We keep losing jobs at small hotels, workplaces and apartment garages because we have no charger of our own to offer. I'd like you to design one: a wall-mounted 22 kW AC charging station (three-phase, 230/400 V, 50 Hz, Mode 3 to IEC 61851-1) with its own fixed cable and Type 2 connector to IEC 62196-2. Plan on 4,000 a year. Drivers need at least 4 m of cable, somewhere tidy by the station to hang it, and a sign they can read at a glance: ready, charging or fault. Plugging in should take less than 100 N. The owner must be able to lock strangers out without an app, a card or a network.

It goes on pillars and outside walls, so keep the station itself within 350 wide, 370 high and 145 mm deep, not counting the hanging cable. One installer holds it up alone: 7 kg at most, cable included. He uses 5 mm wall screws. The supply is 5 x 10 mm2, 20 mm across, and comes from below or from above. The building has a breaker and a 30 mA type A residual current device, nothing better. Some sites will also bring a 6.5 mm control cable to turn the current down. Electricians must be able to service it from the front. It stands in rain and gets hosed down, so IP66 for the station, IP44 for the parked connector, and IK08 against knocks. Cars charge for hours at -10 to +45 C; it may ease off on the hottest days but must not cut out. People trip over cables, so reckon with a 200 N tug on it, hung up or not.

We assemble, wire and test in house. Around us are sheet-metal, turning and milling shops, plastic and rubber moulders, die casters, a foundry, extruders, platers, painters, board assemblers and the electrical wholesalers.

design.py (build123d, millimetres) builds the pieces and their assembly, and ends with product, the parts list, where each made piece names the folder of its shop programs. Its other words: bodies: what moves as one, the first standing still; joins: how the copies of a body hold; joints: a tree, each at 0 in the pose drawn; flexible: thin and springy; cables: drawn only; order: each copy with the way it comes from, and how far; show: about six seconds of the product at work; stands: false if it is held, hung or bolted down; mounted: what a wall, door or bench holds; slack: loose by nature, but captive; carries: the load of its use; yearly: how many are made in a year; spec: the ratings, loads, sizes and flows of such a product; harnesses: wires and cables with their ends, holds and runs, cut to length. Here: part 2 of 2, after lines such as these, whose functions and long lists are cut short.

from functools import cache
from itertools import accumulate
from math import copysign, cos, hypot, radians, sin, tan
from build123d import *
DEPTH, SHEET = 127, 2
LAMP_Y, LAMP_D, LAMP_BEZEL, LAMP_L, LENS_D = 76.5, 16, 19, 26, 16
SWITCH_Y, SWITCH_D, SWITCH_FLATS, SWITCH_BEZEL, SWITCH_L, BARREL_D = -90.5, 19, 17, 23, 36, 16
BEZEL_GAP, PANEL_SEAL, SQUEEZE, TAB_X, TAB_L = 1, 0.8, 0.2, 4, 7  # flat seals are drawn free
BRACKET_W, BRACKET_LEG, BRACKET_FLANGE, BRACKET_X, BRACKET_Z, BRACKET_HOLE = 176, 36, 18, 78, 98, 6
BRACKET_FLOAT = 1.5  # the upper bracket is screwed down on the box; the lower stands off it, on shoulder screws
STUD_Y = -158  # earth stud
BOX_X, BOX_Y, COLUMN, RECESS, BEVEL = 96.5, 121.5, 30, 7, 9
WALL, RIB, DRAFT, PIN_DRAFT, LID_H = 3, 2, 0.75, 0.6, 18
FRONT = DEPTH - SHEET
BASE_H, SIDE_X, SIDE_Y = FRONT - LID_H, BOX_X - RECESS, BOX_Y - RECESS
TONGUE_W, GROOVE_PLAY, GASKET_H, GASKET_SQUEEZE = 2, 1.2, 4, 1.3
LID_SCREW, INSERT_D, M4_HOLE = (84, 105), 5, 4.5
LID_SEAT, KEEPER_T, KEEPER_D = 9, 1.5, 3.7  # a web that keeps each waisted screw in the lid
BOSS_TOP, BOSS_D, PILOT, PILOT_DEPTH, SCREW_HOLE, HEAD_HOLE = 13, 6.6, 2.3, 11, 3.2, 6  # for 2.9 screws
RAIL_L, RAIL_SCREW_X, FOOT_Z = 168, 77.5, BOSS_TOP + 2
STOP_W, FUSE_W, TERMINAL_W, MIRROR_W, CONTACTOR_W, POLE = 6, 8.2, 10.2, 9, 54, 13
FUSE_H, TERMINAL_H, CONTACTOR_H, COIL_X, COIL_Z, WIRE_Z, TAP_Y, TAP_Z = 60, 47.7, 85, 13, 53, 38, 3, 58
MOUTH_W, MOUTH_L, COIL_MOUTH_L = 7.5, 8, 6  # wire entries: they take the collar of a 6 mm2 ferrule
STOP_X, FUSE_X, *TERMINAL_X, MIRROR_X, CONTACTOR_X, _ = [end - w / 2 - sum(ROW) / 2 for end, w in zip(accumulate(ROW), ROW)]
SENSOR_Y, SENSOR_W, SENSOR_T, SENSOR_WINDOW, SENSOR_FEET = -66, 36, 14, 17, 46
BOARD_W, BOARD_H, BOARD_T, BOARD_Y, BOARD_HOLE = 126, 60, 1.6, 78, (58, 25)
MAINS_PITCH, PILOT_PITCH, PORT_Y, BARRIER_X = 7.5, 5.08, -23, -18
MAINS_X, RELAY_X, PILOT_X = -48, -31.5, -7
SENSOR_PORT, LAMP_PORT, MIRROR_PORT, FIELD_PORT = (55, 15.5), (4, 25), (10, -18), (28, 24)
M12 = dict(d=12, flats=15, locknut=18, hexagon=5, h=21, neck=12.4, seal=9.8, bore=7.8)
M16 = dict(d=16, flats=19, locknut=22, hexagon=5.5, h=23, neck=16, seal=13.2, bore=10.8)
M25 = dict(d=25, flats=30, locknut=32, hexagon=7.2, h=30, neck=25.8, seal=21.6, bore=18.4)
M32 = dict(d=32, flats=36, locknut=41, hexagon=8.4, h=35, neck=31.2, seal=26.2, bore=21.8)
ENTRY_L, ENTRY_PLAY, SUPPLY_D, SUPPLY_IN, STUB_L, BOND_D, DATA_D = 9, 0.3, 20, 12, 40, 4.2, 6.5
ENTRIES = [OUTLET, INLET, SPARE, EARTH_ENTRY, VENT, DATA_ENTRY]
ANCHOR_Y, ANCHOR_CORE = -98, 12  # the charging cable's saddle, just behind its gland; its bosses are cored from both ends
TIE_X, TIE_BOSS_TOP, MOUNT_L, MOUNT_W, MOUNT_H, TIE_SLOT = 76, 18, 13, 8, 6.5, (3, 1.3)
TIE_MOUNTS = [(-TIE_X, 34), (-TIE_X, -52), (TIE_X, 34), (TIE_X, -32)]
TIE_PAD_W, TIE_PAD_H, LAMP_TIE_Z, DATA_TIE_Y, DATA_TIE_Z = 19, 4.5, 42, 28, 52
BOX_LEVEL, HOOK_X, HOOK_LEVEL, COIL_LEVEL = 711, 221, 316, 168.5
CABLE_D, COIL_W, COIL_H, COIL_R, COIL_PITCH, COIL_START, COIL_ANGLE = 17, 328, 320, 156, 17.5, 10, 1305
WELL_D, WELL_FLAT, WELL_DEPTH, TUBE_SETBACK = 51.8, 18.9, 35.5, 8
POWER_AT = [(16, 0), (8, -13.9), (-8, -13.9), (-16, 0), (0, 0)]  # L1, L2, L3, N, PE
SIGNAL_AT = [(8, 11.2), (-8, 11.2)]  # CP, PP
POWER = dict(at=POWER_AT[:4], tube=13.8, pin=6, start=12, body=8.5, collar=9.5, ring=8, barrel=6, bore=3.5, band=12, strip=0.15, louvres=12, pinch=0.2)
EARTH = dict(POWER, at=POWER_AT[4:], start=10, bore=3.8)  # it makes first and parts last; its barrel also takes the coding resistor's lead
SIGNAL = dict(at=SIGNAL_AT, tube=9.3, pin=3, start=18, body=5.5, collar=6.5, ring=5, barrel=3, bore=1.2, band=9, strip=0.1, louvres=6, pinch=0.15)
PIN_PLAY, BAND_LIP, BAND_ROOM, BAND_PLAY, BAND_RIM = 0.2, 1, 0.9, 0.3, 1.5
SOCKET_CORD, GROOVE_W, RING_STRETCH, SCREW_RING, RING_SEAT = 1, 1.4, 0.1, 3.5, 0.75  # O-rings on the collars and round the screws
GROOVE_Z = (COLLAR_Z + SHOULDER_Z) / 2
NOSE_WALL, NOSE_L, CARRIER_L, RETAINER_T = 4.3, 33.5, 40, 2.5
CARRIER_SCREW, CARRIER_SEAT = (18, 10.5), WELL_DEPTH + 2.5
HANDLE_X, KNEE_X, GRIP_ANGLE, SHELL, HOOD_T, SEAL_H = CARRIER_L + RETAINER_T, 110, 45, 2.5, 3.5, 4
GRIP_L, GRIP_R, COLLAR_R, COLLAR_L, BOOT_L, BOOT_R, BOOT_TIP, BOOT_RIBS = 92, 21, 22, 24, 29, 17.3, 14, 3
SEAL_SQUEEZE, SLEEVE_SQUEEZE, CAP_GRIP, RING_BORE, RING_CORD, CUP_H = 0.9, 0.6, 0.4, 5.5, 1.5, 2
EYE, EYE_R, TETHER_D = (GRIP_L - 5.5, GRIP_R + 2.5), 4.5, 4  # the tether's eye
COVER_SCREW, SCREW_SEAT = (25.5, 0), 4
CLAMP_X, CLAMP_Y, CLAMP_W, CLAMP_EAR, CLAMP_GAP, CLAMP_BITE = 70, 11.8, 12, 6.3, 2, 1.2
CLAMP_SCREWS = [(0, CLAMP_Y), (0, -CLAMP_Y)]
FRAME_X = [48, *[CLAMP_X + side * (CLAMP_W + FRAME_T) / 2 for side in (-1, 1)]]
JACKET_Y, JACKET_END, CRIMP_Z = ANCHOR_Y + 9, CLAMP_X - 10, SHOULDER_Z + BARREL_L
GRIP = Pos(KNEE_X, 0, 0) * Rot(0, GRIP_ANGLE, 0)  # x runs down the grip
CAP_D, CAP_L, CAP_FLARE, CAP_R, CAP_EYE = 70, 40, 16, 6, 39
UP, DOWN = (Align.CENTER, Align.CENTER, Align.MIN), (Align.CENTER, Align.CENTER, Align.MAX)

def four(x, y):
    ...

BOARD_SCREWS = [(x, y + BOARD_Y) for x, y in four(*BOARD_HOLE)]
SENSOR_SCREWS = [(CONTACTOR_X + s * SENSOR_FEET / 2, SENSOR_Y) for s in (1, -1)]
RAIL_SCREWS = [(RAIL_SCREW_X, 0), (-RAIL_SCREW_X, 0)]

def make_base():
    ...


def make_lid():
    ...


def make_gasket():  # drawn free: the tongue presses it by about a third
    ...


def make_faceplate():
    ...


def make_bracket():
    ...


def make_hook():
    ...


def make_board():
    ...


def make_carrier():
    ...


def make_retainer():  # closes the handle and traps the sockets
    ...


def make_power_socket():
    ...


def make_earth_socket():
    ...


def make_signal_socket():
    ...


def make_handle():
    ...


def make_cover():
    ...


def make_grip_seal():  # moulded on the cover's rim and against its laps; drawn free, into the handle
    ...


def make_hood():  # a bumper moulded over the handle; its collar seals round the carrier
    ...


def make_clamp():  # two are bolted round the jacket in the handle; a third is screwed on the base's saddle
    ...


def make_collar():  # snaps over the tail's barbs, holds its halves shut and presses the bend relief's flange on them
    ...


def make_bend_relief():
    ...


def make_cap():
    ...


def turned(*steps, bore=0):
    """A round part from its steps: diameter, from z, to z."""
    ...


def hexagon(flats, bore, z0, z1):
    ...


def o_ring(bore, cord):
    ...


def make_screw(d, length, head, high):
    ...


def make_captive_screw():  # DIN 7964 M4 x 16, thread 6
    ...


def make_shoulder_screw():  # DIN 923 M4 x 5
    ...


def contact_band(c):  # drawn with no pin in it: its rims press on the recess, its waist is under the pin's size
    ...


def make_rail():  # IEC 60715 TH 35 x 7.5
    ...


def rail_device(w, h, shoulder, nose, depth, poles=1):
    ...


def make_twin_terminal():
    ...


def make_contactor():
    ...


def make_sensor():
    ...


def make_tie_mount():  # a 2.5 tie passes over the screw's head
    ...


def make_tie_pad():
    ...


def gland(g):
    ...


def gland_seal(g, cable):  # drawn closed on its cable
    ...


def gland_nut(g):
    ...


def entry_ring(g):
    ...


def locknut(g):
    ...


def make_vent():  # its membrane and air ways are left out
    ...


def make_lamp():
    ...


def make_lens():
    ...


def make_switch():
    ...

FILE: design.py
def make_barrel():
    with BuildPart() as barrel:
        add(turned((12, -14, 1.2), (BARREL_D, 1.2, 4)))
        chamfer(barrel.edges().group_by(Axis.Z)[-1], 0.5)
        Box(2, 8, 24, mode=Mode.SUBTRACT)
    return barrel.part


def make_earth_lug():  # IEC 61210 tab, 6.3 x 0.8
    with BuildPart() as lug:
        with BuildSketch():
            Circle(4.25)
            Rectangle(15, 6.3, align=(Align.MIN, Align.CENTER))
            Circle(2.15, mode=Mode.SUBTRACT)
            with Locations((11, 0)):  # for the receptacle's latch
                Circle(0.85, mode=Mode.SUBTRACT)
        extrude(amount=0.8)
    return lug.part


def make_receptacle():
    with BuildPart() as receptacle:
        Box(9, 4, 11, align=UP)
        Box(6.3, 0.8, 8, align=UP, mode=Mode.SUBTRACT)
        add(turned((6.6, 10, 22), bore=BOND_D))
        with Locations(Plane.XZ), Locations((0, 4)):  # its latch drops into the tab's hole
            Cylinder(0.8, 0.4, align=UP)
    return receptacle.part


# Places
BOX = Pos(0, 0, BOX_LEVEL) * Rot(90, 0, 0)
LAMP, SWITCH = BOX * Pos(0, LAMP_Y, FRONT), BOX * Pos(0, SWITCH_Y, FRONT)
STUD = BOX * Pos(0, STUD_Y, FRONT) * Rot(0, 180, 0)
PLUG = Pos(40, -COIL_START - COIL_PITCH * COIL_ANGLE / 360, 466)
NOSE, HELD = PLUG * Plane.YZ.location, PLUG * GRIP
CAP = Pos(115, -120, 278) * Rot(0, 0, -4) * Rot(-102, 0, 5)
RESISTOR = NOSE * Pos(*SIGNAL_AT[1], CRIMP_Z + 4)
CLAMP, ANCHOR = HELD * Pos(CLAMP_X, 0, 0), BOX * Pos(CONTACTOR_X, ANCHOR_Y, WIRE_Z) * Rot(0, 0, 90)


def entry(side, x, z):
    """A place on the drafted top or bottom wall, z outward."""
    return BOX * Pos(x, side * (SIDE_Y - (BASE_H - z) * tan(radians(DRAFT))), z) * Rot(-side * (90 + DRAFT), 0, 0)


AT_OUTLET, AT_INLET, AT_SPARE, AT_EARTH, AT_VENT, AT_DATA = ENTRY_PLACES = [entry(side, x, z) for side, x, z, _ in ENTRIES]
RIGHT_WALL = BOX * Pos(SIDE_X, 0, BASE_H) * Rot(0, 90 + DRAFT, 0) * Pos(BASE_H - DATA_TIE_Z, 0, 0)
TIE_PADS = [outside * Pos(0, 0, -WALL) * Rot(180, 0, 0)
            for outside in (entry(1, LAMP_PORT[0], LAMP_TIE_Z), RIGHT_WALL * Pos(0, DATA_TIE_Y), RIGHT_WALL * Pos(0, -DATA_TIE_Y))]


def make_cable():
    drop = [(BOX * Pos(CONTACTOR_X, y, WIRE_Z)).position for y in (JACKET_Y, -SIDE_Y - 45)]
    coil = [(HOOK_X - copysign(COIL_W / 2, cos(radians(a))), -COIL_START - COIL_PITCH * a / 360, COIL_LEVEL - copysign(COIL_H / 2, sin(radians(a))))
            for a in range(45, COIL_ANGLE, 90)]
    reach = (HOOK_X + COIL_W / 2 - HELD.position.X) / cos(radians(GRIP_ANGLE))
    tail = [(HELD * Pos(x, 0, 0)).position for x in (reach, JACKET_END)]
    with BuildPart() as cable:
        with BuildLine():
            FilletPolyline(*drop, (HOOK_X - COIL_W / 2, -COIL_START, COIL_LEVEL + 30), *coil, *tail, radius=COIL_R)
        with BuildSketch(Plane(drop[0])):
            Circle(CABLE_D / 2)
        sweep()
    return cable.part


if __name__ == "__main__":
    bracket, power_socket, signal_socket = make_bracket(), make_power_socket(), make_signal_socket()
    terminal, end_stop = rail_device(TERMINAL_W, TERMINAL_H, 37, 33.4, 47.5), rail_device(STOP_W, 45, 20, 25, 35, poles=0)
    twin_terminal, clamp, power_band, signal_band = make_twin_terminal(), make_clamp(), contact_band(POWER), contact_band(SIGNAL)
    lid_insert, bracket_insert = turned((INSERT_D, -8, 0), bore=4), turned((INSERT_D, -6, 0), bore=4)
    lid_screw, bracket_screw, rail_screw = make_captive_screw(), make_screw(4, 8, 8, 3.1), make_screw(4.2, 9.5, 8, 3.5)
    short_screw, long_screw = make_screw(2.9, 9.5, 5.5, 2.4), make_screw(2.9, 13, 5.5, 2.4)
    shoulder_screw, clamp_screw, anchor_screw = make_shoulder_screw(), make_screw(3, 16, 5.6, 2.4), make_screw(2.9, 16, 5.5, 2.4)
    earth_nut, clamp_nut, tie_mount, tie_pad = hexagon(7, 4, 0, 3.2), hexagon(5.5, 3, 0, 2.4), make_tie_mount(), make_tie_pad()
    power_ring, signal_ring, screw_ring = [o_ring(bore, SOCKET_CORD) for bore in (POWER["ring"], SIGNAL["ring"], SCREW_RING)]
    bracket_seats = [BOX * Pos(x, side * BOX_Y, BRACKET_Z) * Rot(-90 * side, 0, 0) for x, side in four(BRACKET_X, 1)]
    assembly = Compound(children=[
        BOX * make_base(),  # Base-1
        BOX * Pos(0, 0, BASE_H) * make_lid(),  # Lid-1
        BOX * Pos(0, 0, FRONT - WALL - GASKET_H) * make_gasket(),  # Gasket-1
        *[BOX * Pos(x, y, BASE_H) * lid_insert for x, y in four(*LID_SCREW)],  # Lid insert
        *[BOX * Pos(x, y, BASE_H + LID_SEAT) * lid_screw for x, y in four(*LID_SCREW)],  # Lid screw
        BOX * Pos(0, 0, FRONT) * make_faceplate(),  # Faceplate-1
        *[BOX * Rot(0, 0, a) * Pos(0, BOX_Y + gap, FRONT) * bracket for a, gap in ((0, 0), (180, BRACKET_FLOAT))],  # Bracket
        *[seat * bracket_insert for seat in bracket_seats],  # Bracket insert
        *[seat * Pos(0, 0, SHEET) * bracket_screw for seat in bracket_seats[:2]],  # Bracket screw
        *[seat * shoulder_screw for seat in bracket_seats[2:]],  # Shoulder screw
        STUD * turned((5.5, 0, 1), (4, 1, 12)),  # Earth stud-1
        *[STUD * Pos(0, 0, z) * earth_nut for z in (1, 5.5)],  # Earth nut
        STUD * Pos(0, 0, 4.2) * make_earth_lug(),  # Earth lug-1
        STUD * Pos(0, 0, 5) * turned((8, 0, 0.5), bore=4.3),  # Earth lock washer-1
        STUD * Pos(7, 0, 4.6) * Plane.YZ.location * make_receptacle(),  # Earth receptacle-1
        LAMP * make_lamp(),  # Lamp body-1
        LAMP * make_lens(),  # LED lens-1
        LAMP * turned((LAMP_BEZEL, 0, PANEL_SEAL + SQUEEZE), bore=LAMP_D),  # Lamp seal-1
        LAMP * hexagon(19, LAMP_D, -WALL - 3, -WALL),  # Lamp nut-1
        SWITCH * make_switch(),  # Key switch-1
        SWITCH * make_barrel(),  # Switch barrel-1
        SWITCH * turned((SWITCH_BEZEL, 0, PANEL_SEAL + SQUEEZE), bore=SWITCH_D),  # Switch seal-1
        SWITCH * hexagon(22, SWITCH_D, -WALL - 3, -WALL),  # Switch nut-1
        AT_OUTLET * gland(M25),  # Gland-1
        AT_OUTLET * gland_seal(M25, CABLE_D),  # Gland seal-1
        AT_OUTLET * gland_nut(M25),  # Gland nut-1
        AT_OUTLET * entry_ring(M25),  # Entry ring-1
        AT_OUTLET * locknut(M25),  # Locknut-1
        AT_INLET * gland(M32),  # Supply gland-1
        AT_INLET * gland_seal(M32, SUPPLY_D),  # Supply gland seal-1
        AT_INLET * gland_nut(M32),  # Supply gland nut-1
        AT_INLET * turned((SUPPLY_D, -SUPPLY_IN, STUB_L)),  # Supply cable-1
        AT_SPARE * turned((M32["d"], -ENTRY_L, 1), (M32["flats"], 1, 4.5)),  # Blanking plug-1
        *[place * entry_ring(M32) for place in (AT_INLET, AT_SPARE)],  # Large entry ring
        *[place * locknut(M32) for place in (AT_INLET, AT_SPARE)],  # Large locknut
        AT_EARTH * gland(M12),  # Small gland-1
        AT_EARTH * gland_seal(M12, BOND_D),  # Small gland seal-1
        AT_EARTH * gland_nut(M12),  # Small gland nut-1
        AT_VENT * make_vent(),  # Vent-1
        *[place * entry_ring(M12) for place in (AT_EARTH, AT_VENT)],  # Small entry ring
        *[place * locknut(M12) for place in (AT_EARTH, AT_VENT)],  # Small locknut
        AT_DATA * gland(M16),  # Data gland-1
        AT_DATA * gland_seal(M16, DATA_D),  # Data gland seal-1
        AT_DATA * gland_nut(M16),  # Data gland nut-1
        AT_DATA * entry_ring(M16),  # Data entry ring-1
        AT_DATA * locknut(M16),  # Data locknut-1
        BOX * Pos(0, 0, BOSS_TOP) * make_rail(),  # Rail-1
        *[BOX * Pos(x, y, BOSS_TOP + 1) * rail_screw for x, y in RAIL_SCREWS],  # Rail screw
        *[BOX * Pos(x, 0, FOOT_Z) * end_stop for x in (STOP_X, -STOP_X)],  # End stop
        BOX * Pos(FUSE_X, 0, FOOT_Z) * rail_device(FUSE_W, FUSE_H, 37, 30, 56),  # Fuse holder-1
        BOX * Pos(TERMINAL_X[0], 0, FOOT_Z) * twin_terminal,  # Twin line terminal-1
        *[BOX * Pos(x, 0, FOOT_Z) * terminal for x in TERMINAL_X[1:3]],  # Line terminal
        BOX * Pos(TERMINAL_X[3], 0, FOOT_Z) * twin_terminal,  # Neutral terminal-1
        *[BOX * Pos(x, 0, FOOT_Z) * terminal for x in TERMINAL_X[4:]],  # Earth terminal
        BOX * Pos(MIRROR_X, 0, FOOT_Z) * rail_device(MIRROR_W, CONTACTOR_H, 49.5, 45, 65.5),  # Mirror contact-1
        BOX * Pos(CONTACTOR_X, 0, FOOT_Z) * make_contactor(),  # Contactor-1
        BOX * Pos(CONTACTOR_X, SENSOR_Y, BOSS_TOP) * make_sensor(),  # Leakage sensor-1
        BOX * Pos(0, BOARD_Y, BOSS_TOP) * make_board(),  # Controller board-1
        *[BOX * Pos(x, y, BOSS_TOP + BOARD_T) * short_screw for x, y in BOARD_SCREWS + SENSOR_SCREWS],  # Boss screw
        *[BOX * Pos(x, y, TIE_BOSS_TOP) * tie_mount for x, y in TIE_MOUNTS],  # Tie mount
        *[BOX * Pos(x, y, TIE_BOSS_TOP + BOARD_T) * short_screw for x, y in TIE_MOUNTS],  # Mount screw
        *[place * tie_pad for place in TIE_PADS],  # Tie pad
        Pos(HOOK_X, 0, HOOK_LEVEL) * Rot(90, 0, 0) * make_hook(),  # Hook-1
        Pos() * make_cable(),  # Charging cable-1
        NOSE * make_carrier(),  # Contact carrier-1
        NOSE * Pos(0, 0, CARRIER_L) * make_retainer(),  # Retainer-1
        *[NOSE * Pos(x, y) * power_socket for x, y in POWER["at"]],  # Power socket
        NOSE * make_earth_socket(),  # Earth socket-1
        *[NOSE * Pos(x, y) * signal_socket for x, y in SIGNAL_AT],  # Signal socket
        *[NOSE * Pos(x, y, c["start"] + BAND_LIP) * power_band for c in (POWER, EARTH) for x, y in c["at"]],  # Power band
        *[NOSE * Pos(x, y, SIGNAL["start"] + BAND_LIP) * signal_band for x, y in SIGNAL_AT],  # Signal band
        *[NOSE * Pos(x, y, GROOVE_Z) * power_ring for x, y in POWER_AT],  # Power O-ring
        *[NOSE * Pos(x, y, GROOVE_Z) * signal_ring for x, y in SIGNAL_AT],  # Signal O-ring
        *[NOSE * Pos(x, y, CARRIER_L + RING_SEAT / 2) * screw_ring for x, y in four(*CARRIER_SCREW)],  # Screw O-ring
        *[NOSE * Pos(x, y, CARRIER_SEAT) * Rot(180, 0, 0) * short_screw for x, y in four(*CARRIER_SCREW)],  # Carrier screw
        RESISTOR * turned((SIGNAL["bore"], -12, 0), (3, 0, 9)),  # Coding resistor-1
        PLUG * make_handle(),  # Handle-1
        PLUG * make_hood(),  # Hood-1
        HELD * make_cover(),  # Grip cover-1
        HELD * make_grip_seal(),  # Grip seal-1
        HELD * Pos(*COVER_SCREW, CUP_H + RING_CORD / 2) * o_ring(RING_BORE, RING_CORD),  # Boss O-ring-1
        *[place * clamp for place in (CLAMP, CLAMP * Rot(180, 0, 0), ANCHOR)],  # Cable clamp
        *[CLAMP * Pos(x, y, CLAMP_EAR) * clamp_screw for x, y in CLAMP_SCREWS],  # Clamp screw
        *[CLAMP * Rot(180, 0, 0) * Pos(x, y, CLAMP_EAR) * clamp_nut for x, y in CLAMP_SCREWS],  # Clamp nut
        *[ANCHOR * Pos(x, y, CLAMP_EAR) * anchor_screw for x, y in CLAMP_SCREWS],  # Anchor screw
        HELD * Pos(*COVER_SCREW, -SCREW_SEAT) * Rot(180, 0, 0) * long_screw,  # Grip screw-1
        HELD * Pos(GRIP_L, 0, 0) * make_bend_relief(),  # Bend relief-1
        HELD * Pos(GRIP_L, 0, 0) * make_collar(),  # Tail collar-1
        CAP * make_cap(),  # Cap-1
    ])

# Wiring. Points are in the box's frame unless another is named.
N, S, E, W, OUT, IN = (0, 1, 0), (0, -1, 0), (1, 0, 0), (-1, 0, 0), (0, 0, 1), (0, 0, -1)
AMPS, CONTROL_AMPS, COIL_AMPS, SIGNAL_AMPS = 32, 0.1, 0.03, 0.02
CORES = {"L1": "brown", "L2": "black", "L3": "grey", "N": "blue", "PE": "green-yellow"}
TERMINALS = dict(zip(CORES, ("Twin line terminal-1", "Line terminal-1", "Line terminal-2", "Neutral terminal-1", "Earth terminal-1")))
FEED_X, EARTH_X = dict(zip(CORES, TERMINAL_X)), TERMINAL_X[-1]
POLE_X = {core: CONTACTOR_X + (1.5 - k) * POLE for k, core in enumerate(list(CORES)[:4])}  # neutral on the left, so that the links nest
TERMINAL_Y, FUSE_Y, POLE_Y, COIL_Y = TERMINAL_H / 2 - MOUTH_L, FUSE_H / 2 - MOUTH_L, CONTACTOR_H / 2 - MOUTH_L, CONTACTOR_H / 2 - COIL_MOUTH_L
# The cores in the charging cable's jacket at the connector; at the station the lay is mirrored
LAY = {core: (r * cos(radians(a)), r * sin(radians(a))) for core, r, a in zip([*CORES, "CP"], [4.5] * 5 + [6.2], (18, -54, -126, 162, 90, 54))}
SUPPLY_LAY = {core: (-1.3 * LAY[core][0], 1.3 * LAY[core][1]) for core in CORES}
TAIL = {core: (CONTACTOR_X + u, WIRE_Z - v) for core, (u, v) in LAY.items()}
SOCKETS = dict(zip(LAY, zip([*[f"Power socket-{k}" for k in (1, 2, 3, 4)], "Earth socket-1", "Signal socket-1"], POWER_AT + SIGNAL_AT)))
PAST_BOSS = dict(zip(LAY, ((10, 3), (9.5, -3.5), (-9.5, -3.5), (-10, 3), (-7, 10), (6, 10.5))))  # where the cores pass the grip's screw boss
LINK_Y, LINK_Z = (TERMINAL_H / 2 + 14, CONTACTOR_H / 2 + 14), dict(zip(POLE_X, (88.5, 82, 75.5, 69)))
PLUG_Y, LOOM_Y, LOOM_Z, STRIP_X = BOARD_Y + PORT_Y, 69, TIE_BOSS_TOP + MOUNT_H + 3, 61
MIRROR_PLUG, SENSOR_PLUG, FIELD_PLUG = [(x, BOARD_Y + y) for x, y in (MIRROR_PORT, SENSOR_PORT, FIELD_PORT)]
SENSOR_PINS = [("+12V", "brown"), ("GND", "white"), ("FAULT", "yellow"), ("SELF_TEST", "green")]
LAMP_PINS = [("+12V", "white", 3 * SIGNAL_AMPS), *[(f"{colour.upper()}_K", colour, SIGNAL_AMPS) for colour in ("red", "green", "blue")]]
FIELD_PINS = [("CONTACT", "white"), ("GND", "brown"), ("BUS_A", "green"), ("BUS_B", "yellow"), ("GND", "black"), ("+12V", "grey"), ("RELEASE", "pink")]


def way(place, direction):
    return list(Plane(place).from_local_coords(direction) - place.position)


def spot(x, y, z, place=BOX):
    return list((place * Pos(x, y, z)).position)


def end(on, by, at, out, place=BOX, **more):
    return {"on": on, "by": by, "at": spot(*at, place), "out": way(place, out), **more}


def ferrule(on, x, y, z=WIRE_Z):
    """One wire in one screw clamp of a rail device."""
    return end(on, "ferrule", (x, y, z), N if y > 0 else S)


def port(ref, **more):
    return {"board": "Controller board-1", "ref": ref, **more}


def hold(at, along, place=BOX, **by):
    return {"at": spot(*at, place), "along": way(place, along), **by}


def mount_tie(number):
    x, y = TIE_MOUNTS[number - 1]
    return hold((x + copysign(1, x), y, LOOM_Z), N, tie=f"Tie mount-{number}")  # the bundle lies toward the wall, off the end stop


def pad_tie(number, d):
    return hold((0, 0, TIE_PAD_H + d / 2), N, TIE_PADS[number - 1], tie=f"Tie pad-{number}")


def loose(start, length, points, finish, **more):
    return {"via": [start, length, *[spot(*point) for point in points], finish], **more}


def dressed(start, points, finish, **more):
    """A run that is bent by hand at its points, which give its length."""
    return loose(start, 0, points, finish, dressed=True, **more)


def core_wire(core, start, finish):
    """A core of the charging cable."""
    if core in POLE_X:
        return [f"{core}_CAR", start, finish, f"6 mm2 flex {CORES[core]}", AMPS]
    return [core, start, finish, "0.5 mm2 flex white", SIGNAL_AMPS] if core == "CP" else [core, start, finish, f"6 mm2 flex {CORES[core]}"]


harnesses = [
    # Heat-resistant links arch forward, apart for cooling, and leave the board's plugs and all clamp screws free
    {"name": "Power links", "after": "Rail screw-2",
     "ends": {**{core: ferrule(TERMINALS[core], FEED_X[core], TERMINAL_Y) for core in POLE_X},
              **{f"pole {core}": ferrule("Contactor-1", x, POLE_Y) for core, x in POLE_X.items()}},
     "runs": [dressed(core, [(FEED_X[core], LINK_Y[0], WIRE_Z), (FEED_X[core], LINK_Y[0], LINK_Z[core]), (x, LINK_Y[1], LINK_Z[core]), (x, LINK_Y[1], WIRE_Z)],
                      f"pole {core}") for core, x in POLE_X.items()],
     "wires": [[core, f"{core}.1", f"pole {core}.1", f"6 mm2 silicone {CORES[core]}", AMPS] for core in POLE_X]},
    # Only the building's breaker guards this link, so it is short and heavy
    {"name": "Fuse link", "after": "Rail screw-2",
     "ends": {"L1": ferrule(TERMINALS["L1"], FEED_X["L1"], TAP_Y, TAP_Z), "fuse": ferrule("Fuse holder-1", FUSE_X, FUSE_Y)},
     "runs": [dressed("L1", [(FEED_X["L1"], 18, TAP_Z), (FUSE_X - 3, 44, TAP_Z + 8), (FUSE_X, 43, WIRE_Z)], "fuse")],
     "wires": [["L1", "L1.1", "fuse.1", "2.5 mm2 silicone brown", CONTROL_AMPS]]},
    # Fuse, key switch, board, neutral. The sleeved loop lets the lid come 100 off; the push-on terminals are fully insulated
    {"name": "Control supply", "after": "Rail screw-2",
     "ends": {"J1": port("J1", keyed="coding key at pin 1"), "fuse": ferrule("Fuse holder-1", FUSE_X, -FUSE_Y),
              "N": ferrule(TERMINALS["N"], FEED_X["N"], TAP_Y, TAP_Z),
              "switch": end("Key switch-1", "spade 4.8", (0, 0, -SWITCH_L - TAB_L), IN, SWITCH, row=way(SWITCH, N),
                            pins={pin: spot(x, 0, -SWITCH_L - TAB_L, SWITCH) for pin, x in (("1", -TAB_X), ("2", TAB_X))})},
     "holds": {"upper tie": mount_tie(1), "lower tie": mount_tie(2)},
     "runs": [dressed("N", [(FEED_X["N"], 20, TAP_Z), (FEED_X["L2"] + TERMINAL_W / 2, 29, TAP_Z), (FEED_X["L2"] + TERMINAL_W / 2, 42, TAP_Z),
                            (MAINS_X + MAINS_PITCH / 2, PLUG_Y, TAP_Z)], "J1"),
              dressed("J1", [(MAINS_X + MAINS_PITCH / 2, PLUG_Y, 52), (-64, PLUG_Y, 52), (-TIE_X, PLUG_Y, LOOM_Z)], "upper tie"),
              dressed("upper tie", [], "lower tie"),
              dressed("fuse", [(FUSE_X, -33, WIRE_Z), (-TIE_X, -41, LOOM_Z)], "lower tie"),
              loose("lower tie", 200, [(-71, -65, 45), (-64, -56, 76), (-48, -32, 86), (-27, -42, 80), (-15, -70, 62), (-4, -87, 56)], "switch", cover="sleeve")],
     "wires": [["L_FUSED", "fuse.1", "switch.1", "0.75 mm2 flex 600 V brown", CONTROL_AMPS], ["L", "switch.2", "J1.1", "0.75 mm2 flex 600 V red", CONTROL_AMPS],
               ["N", "N.1", "J1.2", "0.75 mm2 flex 600 V blue", CONTROL_AMPS]]},
    # Sleeved where it crosses the board's low-voltage side
    {"name": "Coil lead", "after": "Rail screw-2",
     "ends": {"J2": port("J2", keyed="coding key at pin 2"),
              **{name: ferrule("Contactor-1", CONTACTOR_X + x, COIL_Y, COIL_Z) for name, x in (("A1", COIL_X), ("A2", -COIL_X))}},
     "holds": {"fork": hold((16, LOOM_Y, COIL_Z), E)},
     "runs": [dressed("J2", [(RELAY_X + MAINS_PITCH / 2, PLUG_Y, 60), (-8, LOOM_Y, 60), (8, LOOM_Y, COIL_Z)], "fork", cover="sleeve"),
              *[dressed("fork", [(CONTACTOR_X + x, LOOM_Y, COIL_Z)], name) for name, x in (("A1", COIL_X), ("A2", -COIL_X))]],
     "wires": [["COIL", "J2.2", "A1.1", "0.75 mm2 flex 600 V red", COIL_AMPS], ["N", "J2.1", "A2.1", "0.75 mm2 flex 600 V blue", COIL_AMPS]]},
    # The four live cores pass the sensor's window. Earth goes round it, and is the longest, so that it is the last to be pulled out
    {"name": "Charging cable at the station", "after": "Anchor screw-2",
     "ends": {**{core: end("Charging cable-1", "lead", (TAIL[core][0], JACKET_Y, TAIL[core][1]), N) for core in CORES},
              **{f"clamp {core}": ferrule("Contactor-1", x, -POLE_Y) for core, x in POLE_X.items()},
              "clamp PE": ferrule("Earth terminal-2", EARTH_X, -TERMINAL_Y)},
     "runs": [*[dressed(core, [(TAIL[core][0], SENSOR_Y + 9, TAIL[core][1]), (x, -POLE_Y - 12, WIRE_Z)], f"clamp {core}") for core, x in POLE_X.items()],
              dressed("PE", [(TAIL["PE"][0], JACKET_Y + 12.5, TAIL["PE"][1]), (EARTH_X, JACKET_Y + 13, 12), (EARTH_X, -36, WIRE_Z)], "clamp PE")],
     "wires": [core_wire(core, f"{core}.1", f"clamp {core}.1") for core in CORES]},
    # The cores are threaded through the retainer before their sockets are crimped on, and part round the grip's boss
    {"name": "Charging cable at the connector", "after": "@contacts",
     "ends": {**{core: end("Charging cable-1", "lead", (JACKET_END, *at), W, HELD) for core, at in LAY.items()},
              **{f"socket {core}": end(name, "crimp", (*at, CRIMP_Z), OUT, NOSE, drawn=name, fitted_in_place=True) for core, (name, at) in SOCKETS.items()},
              "resistor": end("Coding resistor-1", "lead", (0, 0, 9), OUT, RESISTOR)},
     "runs": [*[dressed(core, [(FRAME_X[0], *LAY[core], HELD), *[(COVER_SCREW[0] + x, *PAST_BOSS[core], HELD) for x in (6, -12)], (*at, CRIMP_Z + 22, NOSE)],
                        f"socket {core}") for core, (_, at) in SOCKETS.items()],
              dressed("resistor", [(*SIGNAL_AT[1], CRIMP_Z + 21, NOSE), (1, 5, CRIMP_Z + 21, NOSE), (0, 2, CRIMP_Z + 7, NOSE)], "socket PE")],
     "wires": [*[core_wire(core, f"{core}.1", f"socket {core}.1") for core in LAY], ["PE", "resistor.1", "socket PE.1", "0.5 mm2 flex green-yellow"]]},
    # The sensor's lead, the cable's pilot core and one of the mirror contact's wires are tied together on the right, away from mains
    {"name": "Signal loom", "after": "Anchor screw-2",
     "ends": {"J3": port("J3"), "J5": port("J5"), "J8": port("J8"), "PE": ferrule("Earth terminal-2", EARTH_X, TERMINAL_Y),
              "CP": end("Charging cable-1", "lead", (TAIL["CP"][0], JACKET_Y, TAIL["CP"][1]), N),
              "sensor": end("Leakage sensor-1", "lead", (CONTACTOR_X + 15, SENSOR_Y + SENSOR_T / 2, 22), N),
              "mirror 21": ferrule("Mirror contact-1", MIRROR_X, POLE_Y), "mirror 22": ferrule("Mirror contact-1", MIRROR_X, -POLE_Y)},
     "holds": {"lower tie": mount_tie(4), "upper tie": mount_tie(3), "right fork": hold((68, 60, LOOM_Z), (-1, 2, 0)), "left fork": hold((24, LOOM_Y, 32), W)},
     "runs": [dressed("CP", [(TAIL["CP"][0], JACKET_Y + 7, TAIL["CP"][1]), (60, JACKET_Y + 8, LOOM_Z), (TIE_X, -50, LOOM_Z)], "lower tie"),
              dressed("sensor", [(CONTACTOR_X + 15, -52, 22), (TIE_X, -46, LOOM_Z)], "lower tie", cover="grey sleeve"),
              dressed("mirror 22", [(MIRROR_X, -49, WIRE_Z), (MIRROR_X, -49, 14), (TIE_X - 10, -49, 14), (TIE_X, -46, LOOM_Z)], "lower tie", cover="grey sleeve"),
              dressed("lower tie", [], "upper tie", cover="grey spiral"), dressed("upper tie", [(TIE_X, 44, LOOM_Z)], "right fork", cover="grey spiral"),
              dressed("right fork", [(64, 68, LOOM_Z), (60, 80, 40), (*SENSOR_PLUG, 40)], "J5", cover="grey sleeve"),
              dressed("right fork", [(63.5, LOOM_Y, LOOM_Z), (34, LOOM_Y, 32)], "left fork", cover="grey spiral"),
              dressed("left fork", [(16, LOOM_Y, 32), (*MIRROR_PLUG, 34)], "J8"), dressed("mirror 21", [(MIRROR_X, 48, WIRE_Z), (*MIRROR_PLUG, WIRE_Z)], "J8"),
              dressed("left fork", [(6, LOOM_Y, 32), (-3, LOOM_Y, 48), (PILOT_X + PILOT_PITCH / 2, PLUG_Y, 48)], "J3"),
              dressed("PE", [(EARTH_X, 28, WIRE_Z), (EARTH_X, 39, 50), (PILOT_X + PILOT_PITCH / 2, PLUG_Y, 50)], "J3")],
     "wires": [core_wire("CP", "CP.1", "J3.1"), ["PE>GND", "PE.1", "J3.2", "0.75 mm2 flex 600 V green-yellow", SIGNAL_AMPS],
               ["MIRROR", "mirror 21.1", "J8.1", "AWG22 violet", SIGNAL_AMPS], ["GND", "mirror 22.1", "J8.2", "AWG22 violet", SIGNAL_AMPS],
               *[[net, f"sensor.{pin}", f"J5.{pin}", f"AWG24 {colour}", SIGNAL_AMPS] for pin, (net, colour) in enumerate(SENSOR_PINS, 1)]]},
    # It lies between the earth terminals' screws. Its gland grips it; the loop outside hides behind the faceplate
    {"name": "Faceplate bond", "after": "Anchor screw-2",
     "ends": {"PE": ferrule(TERMINALS["PE"], FEED_X["PE"], TERMINAL_Y),
              "tab": end("Earth lug-1", "spade 6.3", (29, 0, 4.6), E, STUD, drawn="Earth receptacle-1", after="Earth receptacle-1")},
     "holds": {"gland": hold((0, 0, 12), OUT, AT_EARTH, by="Small gland seal-1")},
     "runs": [dressed("PE", [(FEED_X["PE"], 36, WIRE_Z), (EARTH_X - TERMINAL_W / 2, 36, 66), (EARTH_X - TERMINAL_W / 2, -44, 66), (0, 0, -38, AT_EARTH)], "gland"),
              loose("gland", 150, [(12, -150, 78), (-15, -151, 84), (-48, -147, 92), (-60, -152, 108), (-46, STUD_Y, 119)], "tab")],
     "wires": [["PE", "PE.1", "tab.1", "4 mm2 flex green-yellow"]]},
    # Tied beside its plug on the board. The sleeved loop lets the lid come 100 off, and is unplugged at the lamp
    {"name": "Lamp lead", "after": "Anchor screw-2",
     "ends": {"J6": port("J6"), "lamp": end("Lamp body-1", "JST PH 4", (0, 0, -LAMP_L), IN, LAMP, row=way(LAMP, E))},
     "holds": {"tie": pad_tie(1, 4)},
     "runs": [dressed("J6", [], "tie"),
              loose("tie", 165, [(8, 104, 58), (22, 103, 73), (42, 100, 78), (56, 89, 75), (52, 75, 69), (34, 70, 66), (14, 72, 68), (2, LAMP_Y, 80)],
                    "lamp", cover="grey sleeve")],
     "wires": [[net, f"J6.{pin}", f"lamp.{pin}", f"AWG24 flex {colour}", amps] for pin, (net, colour, amps) in enumerate(LAMP_PINS, 1)]},
    # The installer's cables. The supply is the largest that the terminals take; its earth core bows forward, for slack
    {"name": "Supply", "after": "Supply cable-1",
     "ends": {**{core: end("Supply cable-1", "lead", (*at, -SUPPLY_IN), IN, AT_INLET) for core, at in SUPPLY_LAY.items()},
              **{f"clamp {core}": end(TERMINALS[core], "screw", (x, -TERMINAL_Y - 3, WIRE_Z), S) for core, x in FEED_X.items()}},
     "runs": [dressed(core, [(*SUPPLY_LAY[core], -SUPPLY_IN - 12, AT_INLET), *[(x, -62, WIRE_Z + 14)] * (core == "PE"), (x, -38, WIRE_Z)], f"clamp {core}")
              for core, x in FEED_X.items()],
     "wires": [[core, f"{core}.1", f"clamp {core}.1", f"10 mm2 {colour}", AMPS * (core in POLE_X)] for core, colour in CORES.items()]},
    # A twisted pair each for enable, RS-485 and trip; the screen's sleeved drain goes to pin 5. Without this cable the gland keeps its sealing pin
    {"name": "Control cable", "after": "Supply cable-1",
     "ends": {"building": {"by": "open", "at": spot(72, -176, 0), "out": way(BOX, OUT)}, "strip": hold((STRIP_X, 94, DATA_TIE_Z), N, by="strip"),
              "J4": port("J4", fitted_in_place=True)},
     "holds": {"gland": hold((0, 0, 13), IN, AT_DATA, by="Data gland seal-1"), "lower tie": pad_tie(3, DATA_D), "upper tie": pad_tie(2, DATA_D)},
     "runs": [["building", 105, "gland", 109, "lower tie", 2 * DATA_TIE_Y, "upper tie", 69, "strip"],
              dressed("strip", [(STRIP_X, FIELD_PLUG[1], DATA_TIE_Z), (*FIELD_PLUG, DATA_TIE_Z)], "J4", cover="twisted")],
     "wires": [[net, f"strip.{pin}", f"J4.{pin}", f"0.25 mm2 {colour}", SIGNAL_AMPS] for pin, (net, colour) in enumerate(FIELD_PINS, 1)],
     "cables": [{"kind": "3x2x0.25 screened cable", "d": DATA_D, "from": "building", "to": "strip",
                 "cores": [[net, str(pin), str(pin), colour, SIGNAL_AMPS] for pin, (net, colour) in enumerate(FIELD_PINS, 1)]}]},
]

# The cap's tether; the knot behind each eye is left out
TETHER = [("station", HELD, (*EYE, 0), IN), ("station", HELD, (GRIP_L + 4, 10, -26), (0, -0.4, -0.9)),
          ("station", Pos(), (157, -105, 372), (-0.7, -0.5, -0.4)), ("station", Pos(), (105, -133, 360), (-0.5, 0, -0.7)),
          ("cap", CAP, (0, -CAP_EYE - 8, -5), N), ("cap", CAP, (0, -CAP_EYE, 1.5), OUT)]
cables = [{"d": TETHER_D, "finish": "black rubber", "through": [[body, spot(*at, place), way(place, along)] for body, place, at, along in TETHER]}]


def made(folder, material, finish, **more):
    return {"folder": folder, "material": material, "finish": finish, **more}

def unit(name, material, finish, grams, *thread):
    """A bought unit's part; thread: male, diameter, pitch, then from z and to z of each length."""
    threads = [{"male": thread[0], "d": thread[1], "pitch": thread[2], "from": [0, 0, a], "to": [0, 0, b]} for a, b in zip(thread[3::2], thread[4::2])]
    return {"bought": name, "material": material, "finish": finish, "grams": grams, "threads": threads}


def copies(name, count):
    return [f"{name}-{k + 1}" for k in range(count)]


def put(names, place, direction, travel=60):
    return {"put": [names] if isinstance(names, str) else names, "from": way(place, direction), "travel": travel}


STEEL, PAINT, DARK, BLACK, PALE, RUBBER = "stainless steel 304", "#48484a paint", "#38383a plastic", "#2a2a2b plastic", "#cbd2d7 plastic", "black rubber"
GLAND_UNIT = "black polyamide cable gland M25 x 1.5 for 13 to 18 mm, IP68"
SUPPLY_GLAND_UNIT = "black polyamide cable gland M32 x 1.5 for 11 to 21 mm, IP68"
SMALL_GLAND_UNIT = "black polyamide cable gland M12 x 1.5 for 3.5 to 7 mm, IP68"
DATA_GLAND_UNIT = "black polyamide cable gland M16 x 1.5 for 4.5 to 10 mm, IP68, with a sealing pin"
LAMP_UNIT = "panel indicator lamp 16 mm, RGB LED, 12 V DC, common anode, IP67, JST PH at the rear"
SWITCH_UNIT = "panel key switch 19 mm, 2 positions, maintained, 1 NO, 250 V 2 A, IP66, with 2 keys"
ON_RAIL = ["End stop-1", "Fuse holder-1", "Twin line terminal-1", *copies("Line terminal", 2), "Neutral terminal-1", *copies("Earth terminal", 2),
           "Mirror contact-1", "Contactor-1", "End stop-2"]

product = {
    "name": "Wall-mounted EV charging station, 22 kW, with Type 2 cable",
    "yearly": 4000,
    "pieces": {
        "Base": made("base", "PC V0", DARK),  # all outer mouldings are of UV-stabilised grades
        "Lid": made("lid", "PC V0", DARK),
        "Gasket": made("gasket", "foam", "grey foam"),
        "Faceplate": made("faceplate", STEEL, PAINT),
        "Bracket": made("bracket", STEEL, PAINT),
        "Hook": made("hook", STEEL, PAINT),
        "Controller board": made("board", "FR4", "green plastic"),
        "Contact carrier": made("carrier", "PA6-GF30 V0", BLACK),
        "Retainer": made("retainer", "PC V0", BLACK),
        "Power socket": made("power_socket", "brass C260", "silver"),
        "Earth socket": made("earth_socket", "brass C260", "silver"),
        "Signal socket": made("signal_socket", "brass C260", "silver"),
        "Handle": made("handle", "PC V0", PALE),
        "Hood": made("hood", "TPE", DARK),
        "Grip cover": made("cover", "PC V0", PALE),
        "Grip seal": made("grip_seal", "TPE", BLACK),
        "Cable clamp": made("clamp", "PA6-GF30 V0", BLACK),
        "Bend relief": made("bend_relief", "TPE", BLACK),
        "Tail collar": made("collar", "PA6 V0", DARK),
        "Cap": made("cap", "TPE", BLACK),
        "Lid insert": {"bought": "INSERT M4x8"},
        "Bracket insert": {"bought": "INSERT M4x6"},
        "Lid screw": unit("captive pan head screw M4 x 16 with a waisted shank, DIN 7964, A2", STEEL, "stainless steel", 2, True, 4, 0.7, -10, -16),
        "Bracket screw": {"bought": "ISO7045 M4x8", "material": STEEL, "finish": "stainless steel"},
        "Shoulder screw": unit("slotted shoulder screw M4, shoulder 5.5 x 5, DIN 923, A2", STEEL, "stainless steel", 2.4, True, 4, 0.7, 0, -6),
        "Rail screw": {"bought": "TAPPING 4.2x9.5"},
        "Boss screw": {"bought": "TAPPING 2.9x9.5"},
        "Mount screw": {"bought": "TAPPING 2.9x9.5"},
        "Carrier screw": {"bought": "TAPPING 2.9x9.5", "material": STEEL, "finish": "blackened steel"},
        "Grip screw": {"bought": "TAPPING 2.9x13", "material": STEEL, "finish": "stainless steel"},
        "Anchor screw": {"bought": "TAPPING 2.9x16"},
        "Clamp screw": {"bought": "ISO7045 M3x16"},
        "Clamp nut": {"bought": "ISO4032 M3"},
        "Power band": unit("louvred contact band for a 6 mm pin, 12 long, silver plated and greased", "beryllium copper", "silver", 0.2) | {"flexible": True},
        "Signal band": unit("louvred contact band for a 3 mm pin, 9 long, silver plated and greased", "beryllium copper", "silver", 0.06) | {"flexible": True},
        "Screw O-ring": {"bought": f"ORING {SCREW_RING}x{SOCKET_CORD}", "material": "rubber EPDM"},
        "Boss O-ring": {"bought": f"ORING {RING_BORE}x{RING_CORD}", "material": "rubber EPDM"},
        "Power O-ring": {"bought": f"ORING {POWER['ring']}x{SOCKET_CORD}", "material": "rubber EPDM"},
        "Signal O-ring": {"bought": f"ORING {SIGNAL['ring']}x{SOCKET_CORD}", "material": "rubber EPDM"},
        "Earth stud": unit("weld stud M4 x 12, ISO 13918 PT, A2", STEEL, "stainless steel", 1.1, True, 4, 0.7, 1, 12),
        "Earth lug": unit("earth tab terminal 6.3 x 0.8 with an M4 ring", "brass, tinned", "tin", 0.8),
        "Earth receptacle": unit("locking push-on crimp terminal 6.3 x 0.8, 4-6 mm2", "brass, tinned", "tin", 1.5),
        "Earth lock washer": unit("toothed lock washer M4, DIN 6798 A", STEEL, "stainless steel", 0.1),
        "Earth nut": {"bought": "ISO4032 M4", "material": STEEL, "finish": "stainless steel"},
        "Lamp body": unit(LAMP_UNIT, "PA6", DARK, 7, True, LAMP_D, 1, 0, -LAMP_L),
        "LED lens": unit(LAMP_UNIT, "PC", "#10d884 plastic", 0.6),
        "Lamp seal": unit(LAMP_UNIT, "rubber EPDM", RUBBER, 0.1),
        "Lamp nut": unit(LAMP_UNIT, "PA6", BLACK, 0.4, False, LAMP_D, 1, -WALL, -WALL - 3),
        "Key switch": unit(SWITCH_UNIT, "PA6", BLACK, 14, True, SWITCH_D, 1, 0, -16),
        "Switch barrel": unit(SWITCH_UNIT, "zinc", "#38383a paint", 12),
        "Switch seal": unit(SWITCH_UNIT, "rubber EPDM", RUBBER, 0.1),
        "Switch nut": unit(SWITCH_UNIT, "PA6", BLACK, 0.5, False, SWITCH_D, 1, -WALL, -WALL - 3),
        "Gland": unit(GLAND_UNIT, "PA6", BLACK, 9.9, True, M25["d"], 1.5, 1, -ENTRY_L),
        "Gland seal": unit(GLAND_UNIT, "rubber EPDM", RUBBER, 3),
        "Gland nut": unit(GLAND_UNIT, "PA6", BLACK, 6.2),
        "Entry ring": unit("flat sealing ring M25", "rubber EPDM", RUBBER, 0.3),
        "Locknut": unit("locknut M25 x 1.5, nylon", "PA6", BLACK, 2.8, False, M25["d"], 1.5, -WALL, -ENTRY_L),
        "Supply gland": unit(SUPPLY_GLAND_UNIT, "PA6", BLACK, 16.7, True, M32["d"], 1.5, 1, -ENTRY_L),
        "Supply gland seal": unit(SUPPLY_GLAND_UNIT, "rubber EPDM", RUBBER, 5),
        "Supply gland nut": unit(SUPPLY_GLAND_UNIT, "PA6", BLACK, 10.1),
        "Blanking plug": unit("blanking plug M32 x 1.5, nylon, IP68", "PA6", BLACK, 9, True, M32["d"], 1.5, 1, -ENTRY_L),
        "Large entry ring": unit("flat sealing ring M32", "rubber EPDM", RUBBER, 0.3),
        "Large locknut": unit("locknut M32 x 1.5, nylon", "PA6", BLACK, 5, False, M32["d"], 1.5, -WALL, -ENTRY_L),
        "Small gland": unit(SMALL_GLAND_UNIT, "PA6", BLACK, 2, True, M12["d"], 1.5, 1, -ENTRY_L),
        "Small gland seal": unit(SMALL_GLAND_UNIT, "rubber EPDM", RUBBER, 0.6),
        "Small gland nut": unit(SMALL_GLAND_UNIT, "PA6", BLACK, 1.3),
        "Vent": unit("pressure-equalising membrane vent M12 x 1.5, IP68", "PA6", BLACK, 2.5, True, M12["d"], 1.5, 1, -ENTRY_L),
        "Small entry ring": unit("flat sealing ring M12", "rubber EPDM", RUBBER, 0.1),
        "Small locknut": unit("locknut M12 x 1.5, nylon", "PA6", BLACK, 1, False, M12["d"], 1.5, -WALL, -ENTRY_L),
        "Data gland": unit(DATA_GLAND_UNIT, "PA6", BLACK, 3.3, True, M16["d"], 1.5, 1, -ENTRY_L, M16["hexagon"], 0.65 * M16["h"]),
        "Data gland seal": unit(DATA_GLAND_UNIT, "rubber EPDM", RUBBER, 1),
        "Data gland nut": unit(DATA_GLAND_UNIT, "PA6", BLACK, 2.1, False, M16["d"], 1.5, M16["hexagon"] + 1, 0.65 * M16["h"]),
        "Data entry ring": unit("flat sealing ring M16", "rubber EPDM", RUBBER, 0.1),
        "Data locknut": unit("locknut M16 x 1.5, nylon", "PA6", BLACK, 1.3, False, M16["d"], 1.5, -WALL, -ENTRY_L),
        "Tie mount": unit("screw-on cable tie mount 13 x 8 for 2.5 ties, heat stabilised", "PA6 V0", "white plastic", 0.5),
        "Tie pad": unit("cable tie mount 19 x 19 for 2.5 ties, acrylic adhesive for 105 C", "PA6 V0", "white plastic", 0.9),
        "Rail": unit("DIN rail 35 x 7.5, slotted, 168 long", "galvanised steel DX51D", "zinc steel", 58),
        "End stop": unit("screw end clamp for 35 mm rail", "PA6-GF30 V0", "grey plastic", 8),
        "Fuse holder": unit("rail fuse terminal with ceramic fuse 5 x 20, T 1 A H 250 V", "PA6-GF30 V0", BLACK, 16),
        "Line terminal": unit("rail terminal 10 mm2 57 A", "PA6-GF30 V0", "light grey plastic", 14.3),
        "Twin line terminal": unit("rail terminal with three clamps, 10 mm2 57 A", "PA6-GF30 V0", "light grey plastic", 24),
        "Neutral terminal": unit("rail terminal with three clamps, 10 mm2 57 A, blue", "PA6-GF30 V0", "blue plastic", 24),
        "Earth terminal": unit("rail earth terminal 10 mm2, bonded to the rail", "PA6-GF30 V0", "green plastic", 28),
        "Contactor": unit("installation contactor 4 NO, 40 A 400 V, coil 230 V AC", "PA6-GF30 V0", "light grey plastic", 350),
        "Mirror contact": unit("side auxiliary block for the contactor, 1 NC mirror contact to IEC 60947-4-1, gold plated", "PA6-GF30 V0", "light grey plastic", 35),
        "Leakage sensor": unit("residual current sensor 6 mA DC, 12 V, window 17, with lead and JST XH plug", "PA6-GF30 V0", BLACK, 45),
        "Supply cable": unit("end of the building's supply cable, NYY-J 5 x 10 mm2", "PVC", BLACK, 45),
        "Charging cable": unit("charging cable 5 x 6 + 0.5 mm2, EN 50620, 90 C cores, 450/750 V, 32 A", "rubber PU", "#303032 rubber", 1900),
        "Coding resistor": unit("resistor 220 ohm 0.5 W, sleeved, with a ferrule and a lead", "copper, tinned", BLACK, 0.6),
    },
    "bodies": {"station": ["Base-1"], "barrel": ["Switch barrel-1"], "cap": ["Cap-1"]},
    "joins": [
        *[[name, "Base-1", "press"] for name in copies("Lid insert", 4) + copies("Bracket insert", 4)],  # melted in; no knurl drawn
        *[[name, "Faceplate-1", "weld"] for name in ("Bracket-1", "Bracket-2", "Earth stud-1")],  # spot and stud welds
        *[[name, "Rail-1", "clamp"] for name in copies("End stop", 2)],
        ["Hood-1", "Handle-1", "overmould"],
        ["Grip seal-1", "Grip cover-1", "overmould"],
        ["Retainer-1", "Handle-1", "weld"],  # ultrasonic; the ridge that melts is left out
        ["Coding resistor-1", "Signal socket-2", "crimp"],
        *[["Tail collar-1", half, "snap"] for half in ("Handle-1", "Grip cover-1")],
        ["Charging cable-1", "Gland seal-1", "clamp"],  # the gland's nut screws on and closes the seal
        ["Supply cable-1", "Supply gland seal-1", "clamp"],
        *[["Charging cable-1", name, "clamp"] for name in copies("Cable clamp", 3)],
        ["Earth receptacle-1", "Earth lug-1", "snap"],
        *[[name, "Base-1", "glue"] for name in copies("Tie pad", 3)],  # their own acrylic adhesive, on the degreased wall
        ["LED lens-1", "Lamp body-1", "press"],  # the lamp comes with its lens sealed in
    ],
    "joints": [
        # 0 is on, -90 off; the switch's own detents hold both. The key that turns it is left out
        {"name": "key", "type": "hinge", "on": "station", "moves": "barrel", "at": list(SWITCH.position), "axis": [0, 1, 0], "range": [-90, 0]},
        {"name": "cap", "type": "hinge", "on": "station", "moves": "cap", "at": list((CAP * Pos(0, -CAP_EYE, 1.5)).position), "axis": [0, 1, 0],
         "range": [-15, 15], "slack": True},
    ],
    "cables": cables,
    "harnesses": harnesses,
    "order": [
        {"put": ["Base-1"]},
        put(copies("Lid insert", 4), BOX, OUT),
        put(["Bracket insert-1", "Bracket insert-2"], BOX, N),
        put(["Bracket insert-3", "Bracket insert-4", "Entry ring-1", "Large entry ring-1", *copies("Small entry ring", 2), "Data entry ring-1"], BOX, S),
        put("Locknut-1", AT_OUTLET, N, DEPTH),  # it stands behind the saddle, and the gland is screwed into it
        *[put([f"{name}{part}-1" for name in ("Gland", "Supply gland", "Small gland", "Data gland")], AT_OUTLET, OUT)
          for part in ("", " seal", " nut")],  # the nuts stay slack
        put("Vent-1", AT_VENT, OUT), put(["Large locknut-1", *copies("Small locknut", 2), "Data locknut-1"], AT_INLET, IN, 20),
        put(["Controller board-1", "Leakage sensor-1"], BOX, OUT, DEPTH), put(copies("Boss screw", 6), BOX, OUT, DEPTH),
        put(copies("Tie mount", 4), BOX, OUT, DEPTH), put(copies("Mount screw", 4), BOX, OUT, DEPTH),
        put("Tie pad-1", TIE_PADS[0], OUT, 20), put(["Tie pad-2", "Tie pad-3"], TIE_PADS[1], OUT, 20),
        put("Large entry ring-2", BOX, N), put("Blanking plug-1", AT_SPARE, OUT), put("Large locknut-2", AT_SPARE, IN, 20),
        {"group": "rail", "steps": [{"put": ["Rail-1"]}, *[put(name, BOX, E, RAIL_L) for name in ON_RAIL]]},
        put("@rail", BOX, OUT, DEPTH), put(copies("Rail screw", 2), BOX, OUT, DEPTH),
        # Seal and hood are moulded in place. Collar and bend relief are threaded on the cable first
        {"group": "grip", "steps": [{"put": ["Grip cover-1"]}, put("Grip seal-1", HELD, OUT), put("Boss O-ring-1", HELD, OUT)]},
        {"group": "lead", "steps": [
            {"put": ["Charging cable-1"]}, put("Cable clamp-1", HELD, OUT, 20), put("Cable clamp-2", HELD, IN, 20),
            put(copies("Clamp nut", 2), HELD, IN, 20), put(copies("Clamp screw", 2), HELD, OUT, 20)]},
        # The cores are drawn out through the open head and the loose retainer, and get their sockets there, in the open
        {"group": "contacts", "steps": [
            {"put": ["Retainer-1"]}, put([*copies("Power socket", 4), "Earth socket-1", *copies("Signal socket", 2)], NOSE, IN),
            put("Coding resistor-1", NOSE, OUT), put(copies("Power band", 5) + copies("Signal band", 2), NOSE, IN)]},
        {"group": "connector", "steps": [
            {"put": ["Handle-1"]}, put("Hood-1", NOSE, IN), put("@lead", HELD, IN, 40), put("@contacts", NOSE, IN),
            put(copies("Power O-ring", 5) + copies("Signal O-ring", 2) + copies("Screw O-ring", 4), NOSE, IN),
            put("Contact carrier-1", NOSE, IN), put(copies("Carrier screw", 4), NOSE, IN), put("@grip", HELD, IN, 35), put("Grip screw-1", HELD, IN),
            put("Bend relief-1", HELD, E, 30), put("Tail collar-1", HELD, E)]},
        # The cable's free end is threaded through its gland. Hook and supply are fitted on site, with the lid off again
        put("Hook-1", BOX, OUT), put("@connector", BOX, OUT, DEPTH), put("Cable clamp-3", BOX, OUT, DEPTH), put(copies("Anchor screw", 2), BOX, OUT, DEPTH),
        put("Cap-1", BOX, OUT), put("Supply cable-1", AT_INLET, OUT),
        {"group": "lid", "steps": [
            {"put": ["Lid-1"]}, put("Gasket-1", BOX, IN), put(["Lamp seal-1", "Switch seal-1"], BOX, OUT),
            put(["Lamp body-1", "LED lens-1"], BOX, OUT), put(["Key switch-1", "Switch barrel-1"], BOX, OUT), put(["Lamp nut-1", "Switch nut-1"], BOX, IN)]},
        put("@lid", BOX, OUT), put(copies("Lid screw", 4), BOX, OUT),
        {"group": "face", "steps": [
            {"put": ["Faceplate-1"]}, put(["Bracket-1", "Bracket-2", "Earth stud-1"], BOX, IN),
            *[put(f"Earth {name}", BOX, IN) for name in ("nut-1", "lug-1", "lock washer-1", "nut-2")]]},
        put("@face", BOX, OUT), put("Earth receptacle-1", STUD, E, 20), put(copies("Bracket screw", 2), BOX, N), put(copies("Shoulder screw", 2), BOX, S),
    ],
    "show": [{"move": {"key": -90}, "seconds": 1}, {"move": {"cap": 12}, "seconds": 0.7}, {"move": {"cap": -8}, "seconds": 0.7},
             {"move": {"key": 0, "cap": 0}, "seconds": 1.5}, {"light": True, "seconds": 2}],
    "stands": False,
    "mounted": ["Base-1", "Hook-1"],  # by six 5 mm screws and wall plugs, which are left out
    "carries": [{"on": ["Charging cable-1"], "newtons": 200}],  # a tug on the hung coil
    # 6 kA holds behind the building's breaker, but not yet for the control fuse, which breaks 1.5 kA. IP66 is the box's; the connector's is IP44
    "spec": {"volts": 400, "amps": 32, "hz": 50, "ka": 6, "bil_kv": 4, "watts_lost": 18, "cooling": "AN", "ip": "IP66",
             "mates": [["Contact carrier-1", "type 2 female", list((NOSE * Pos(0, 0, TUBE_SETBACK)).position), way(NOSE, IN)], ["Rail-1", "DIN rail"], ["Contactor-1", "DIN foot"],
                       *[["Base-1", f"gland hole M{g['d']}", list(place.position), way(place, OUT)] for (*_, g), place in zip(ENTRIES, ENTRY_PLACES)]]},
}
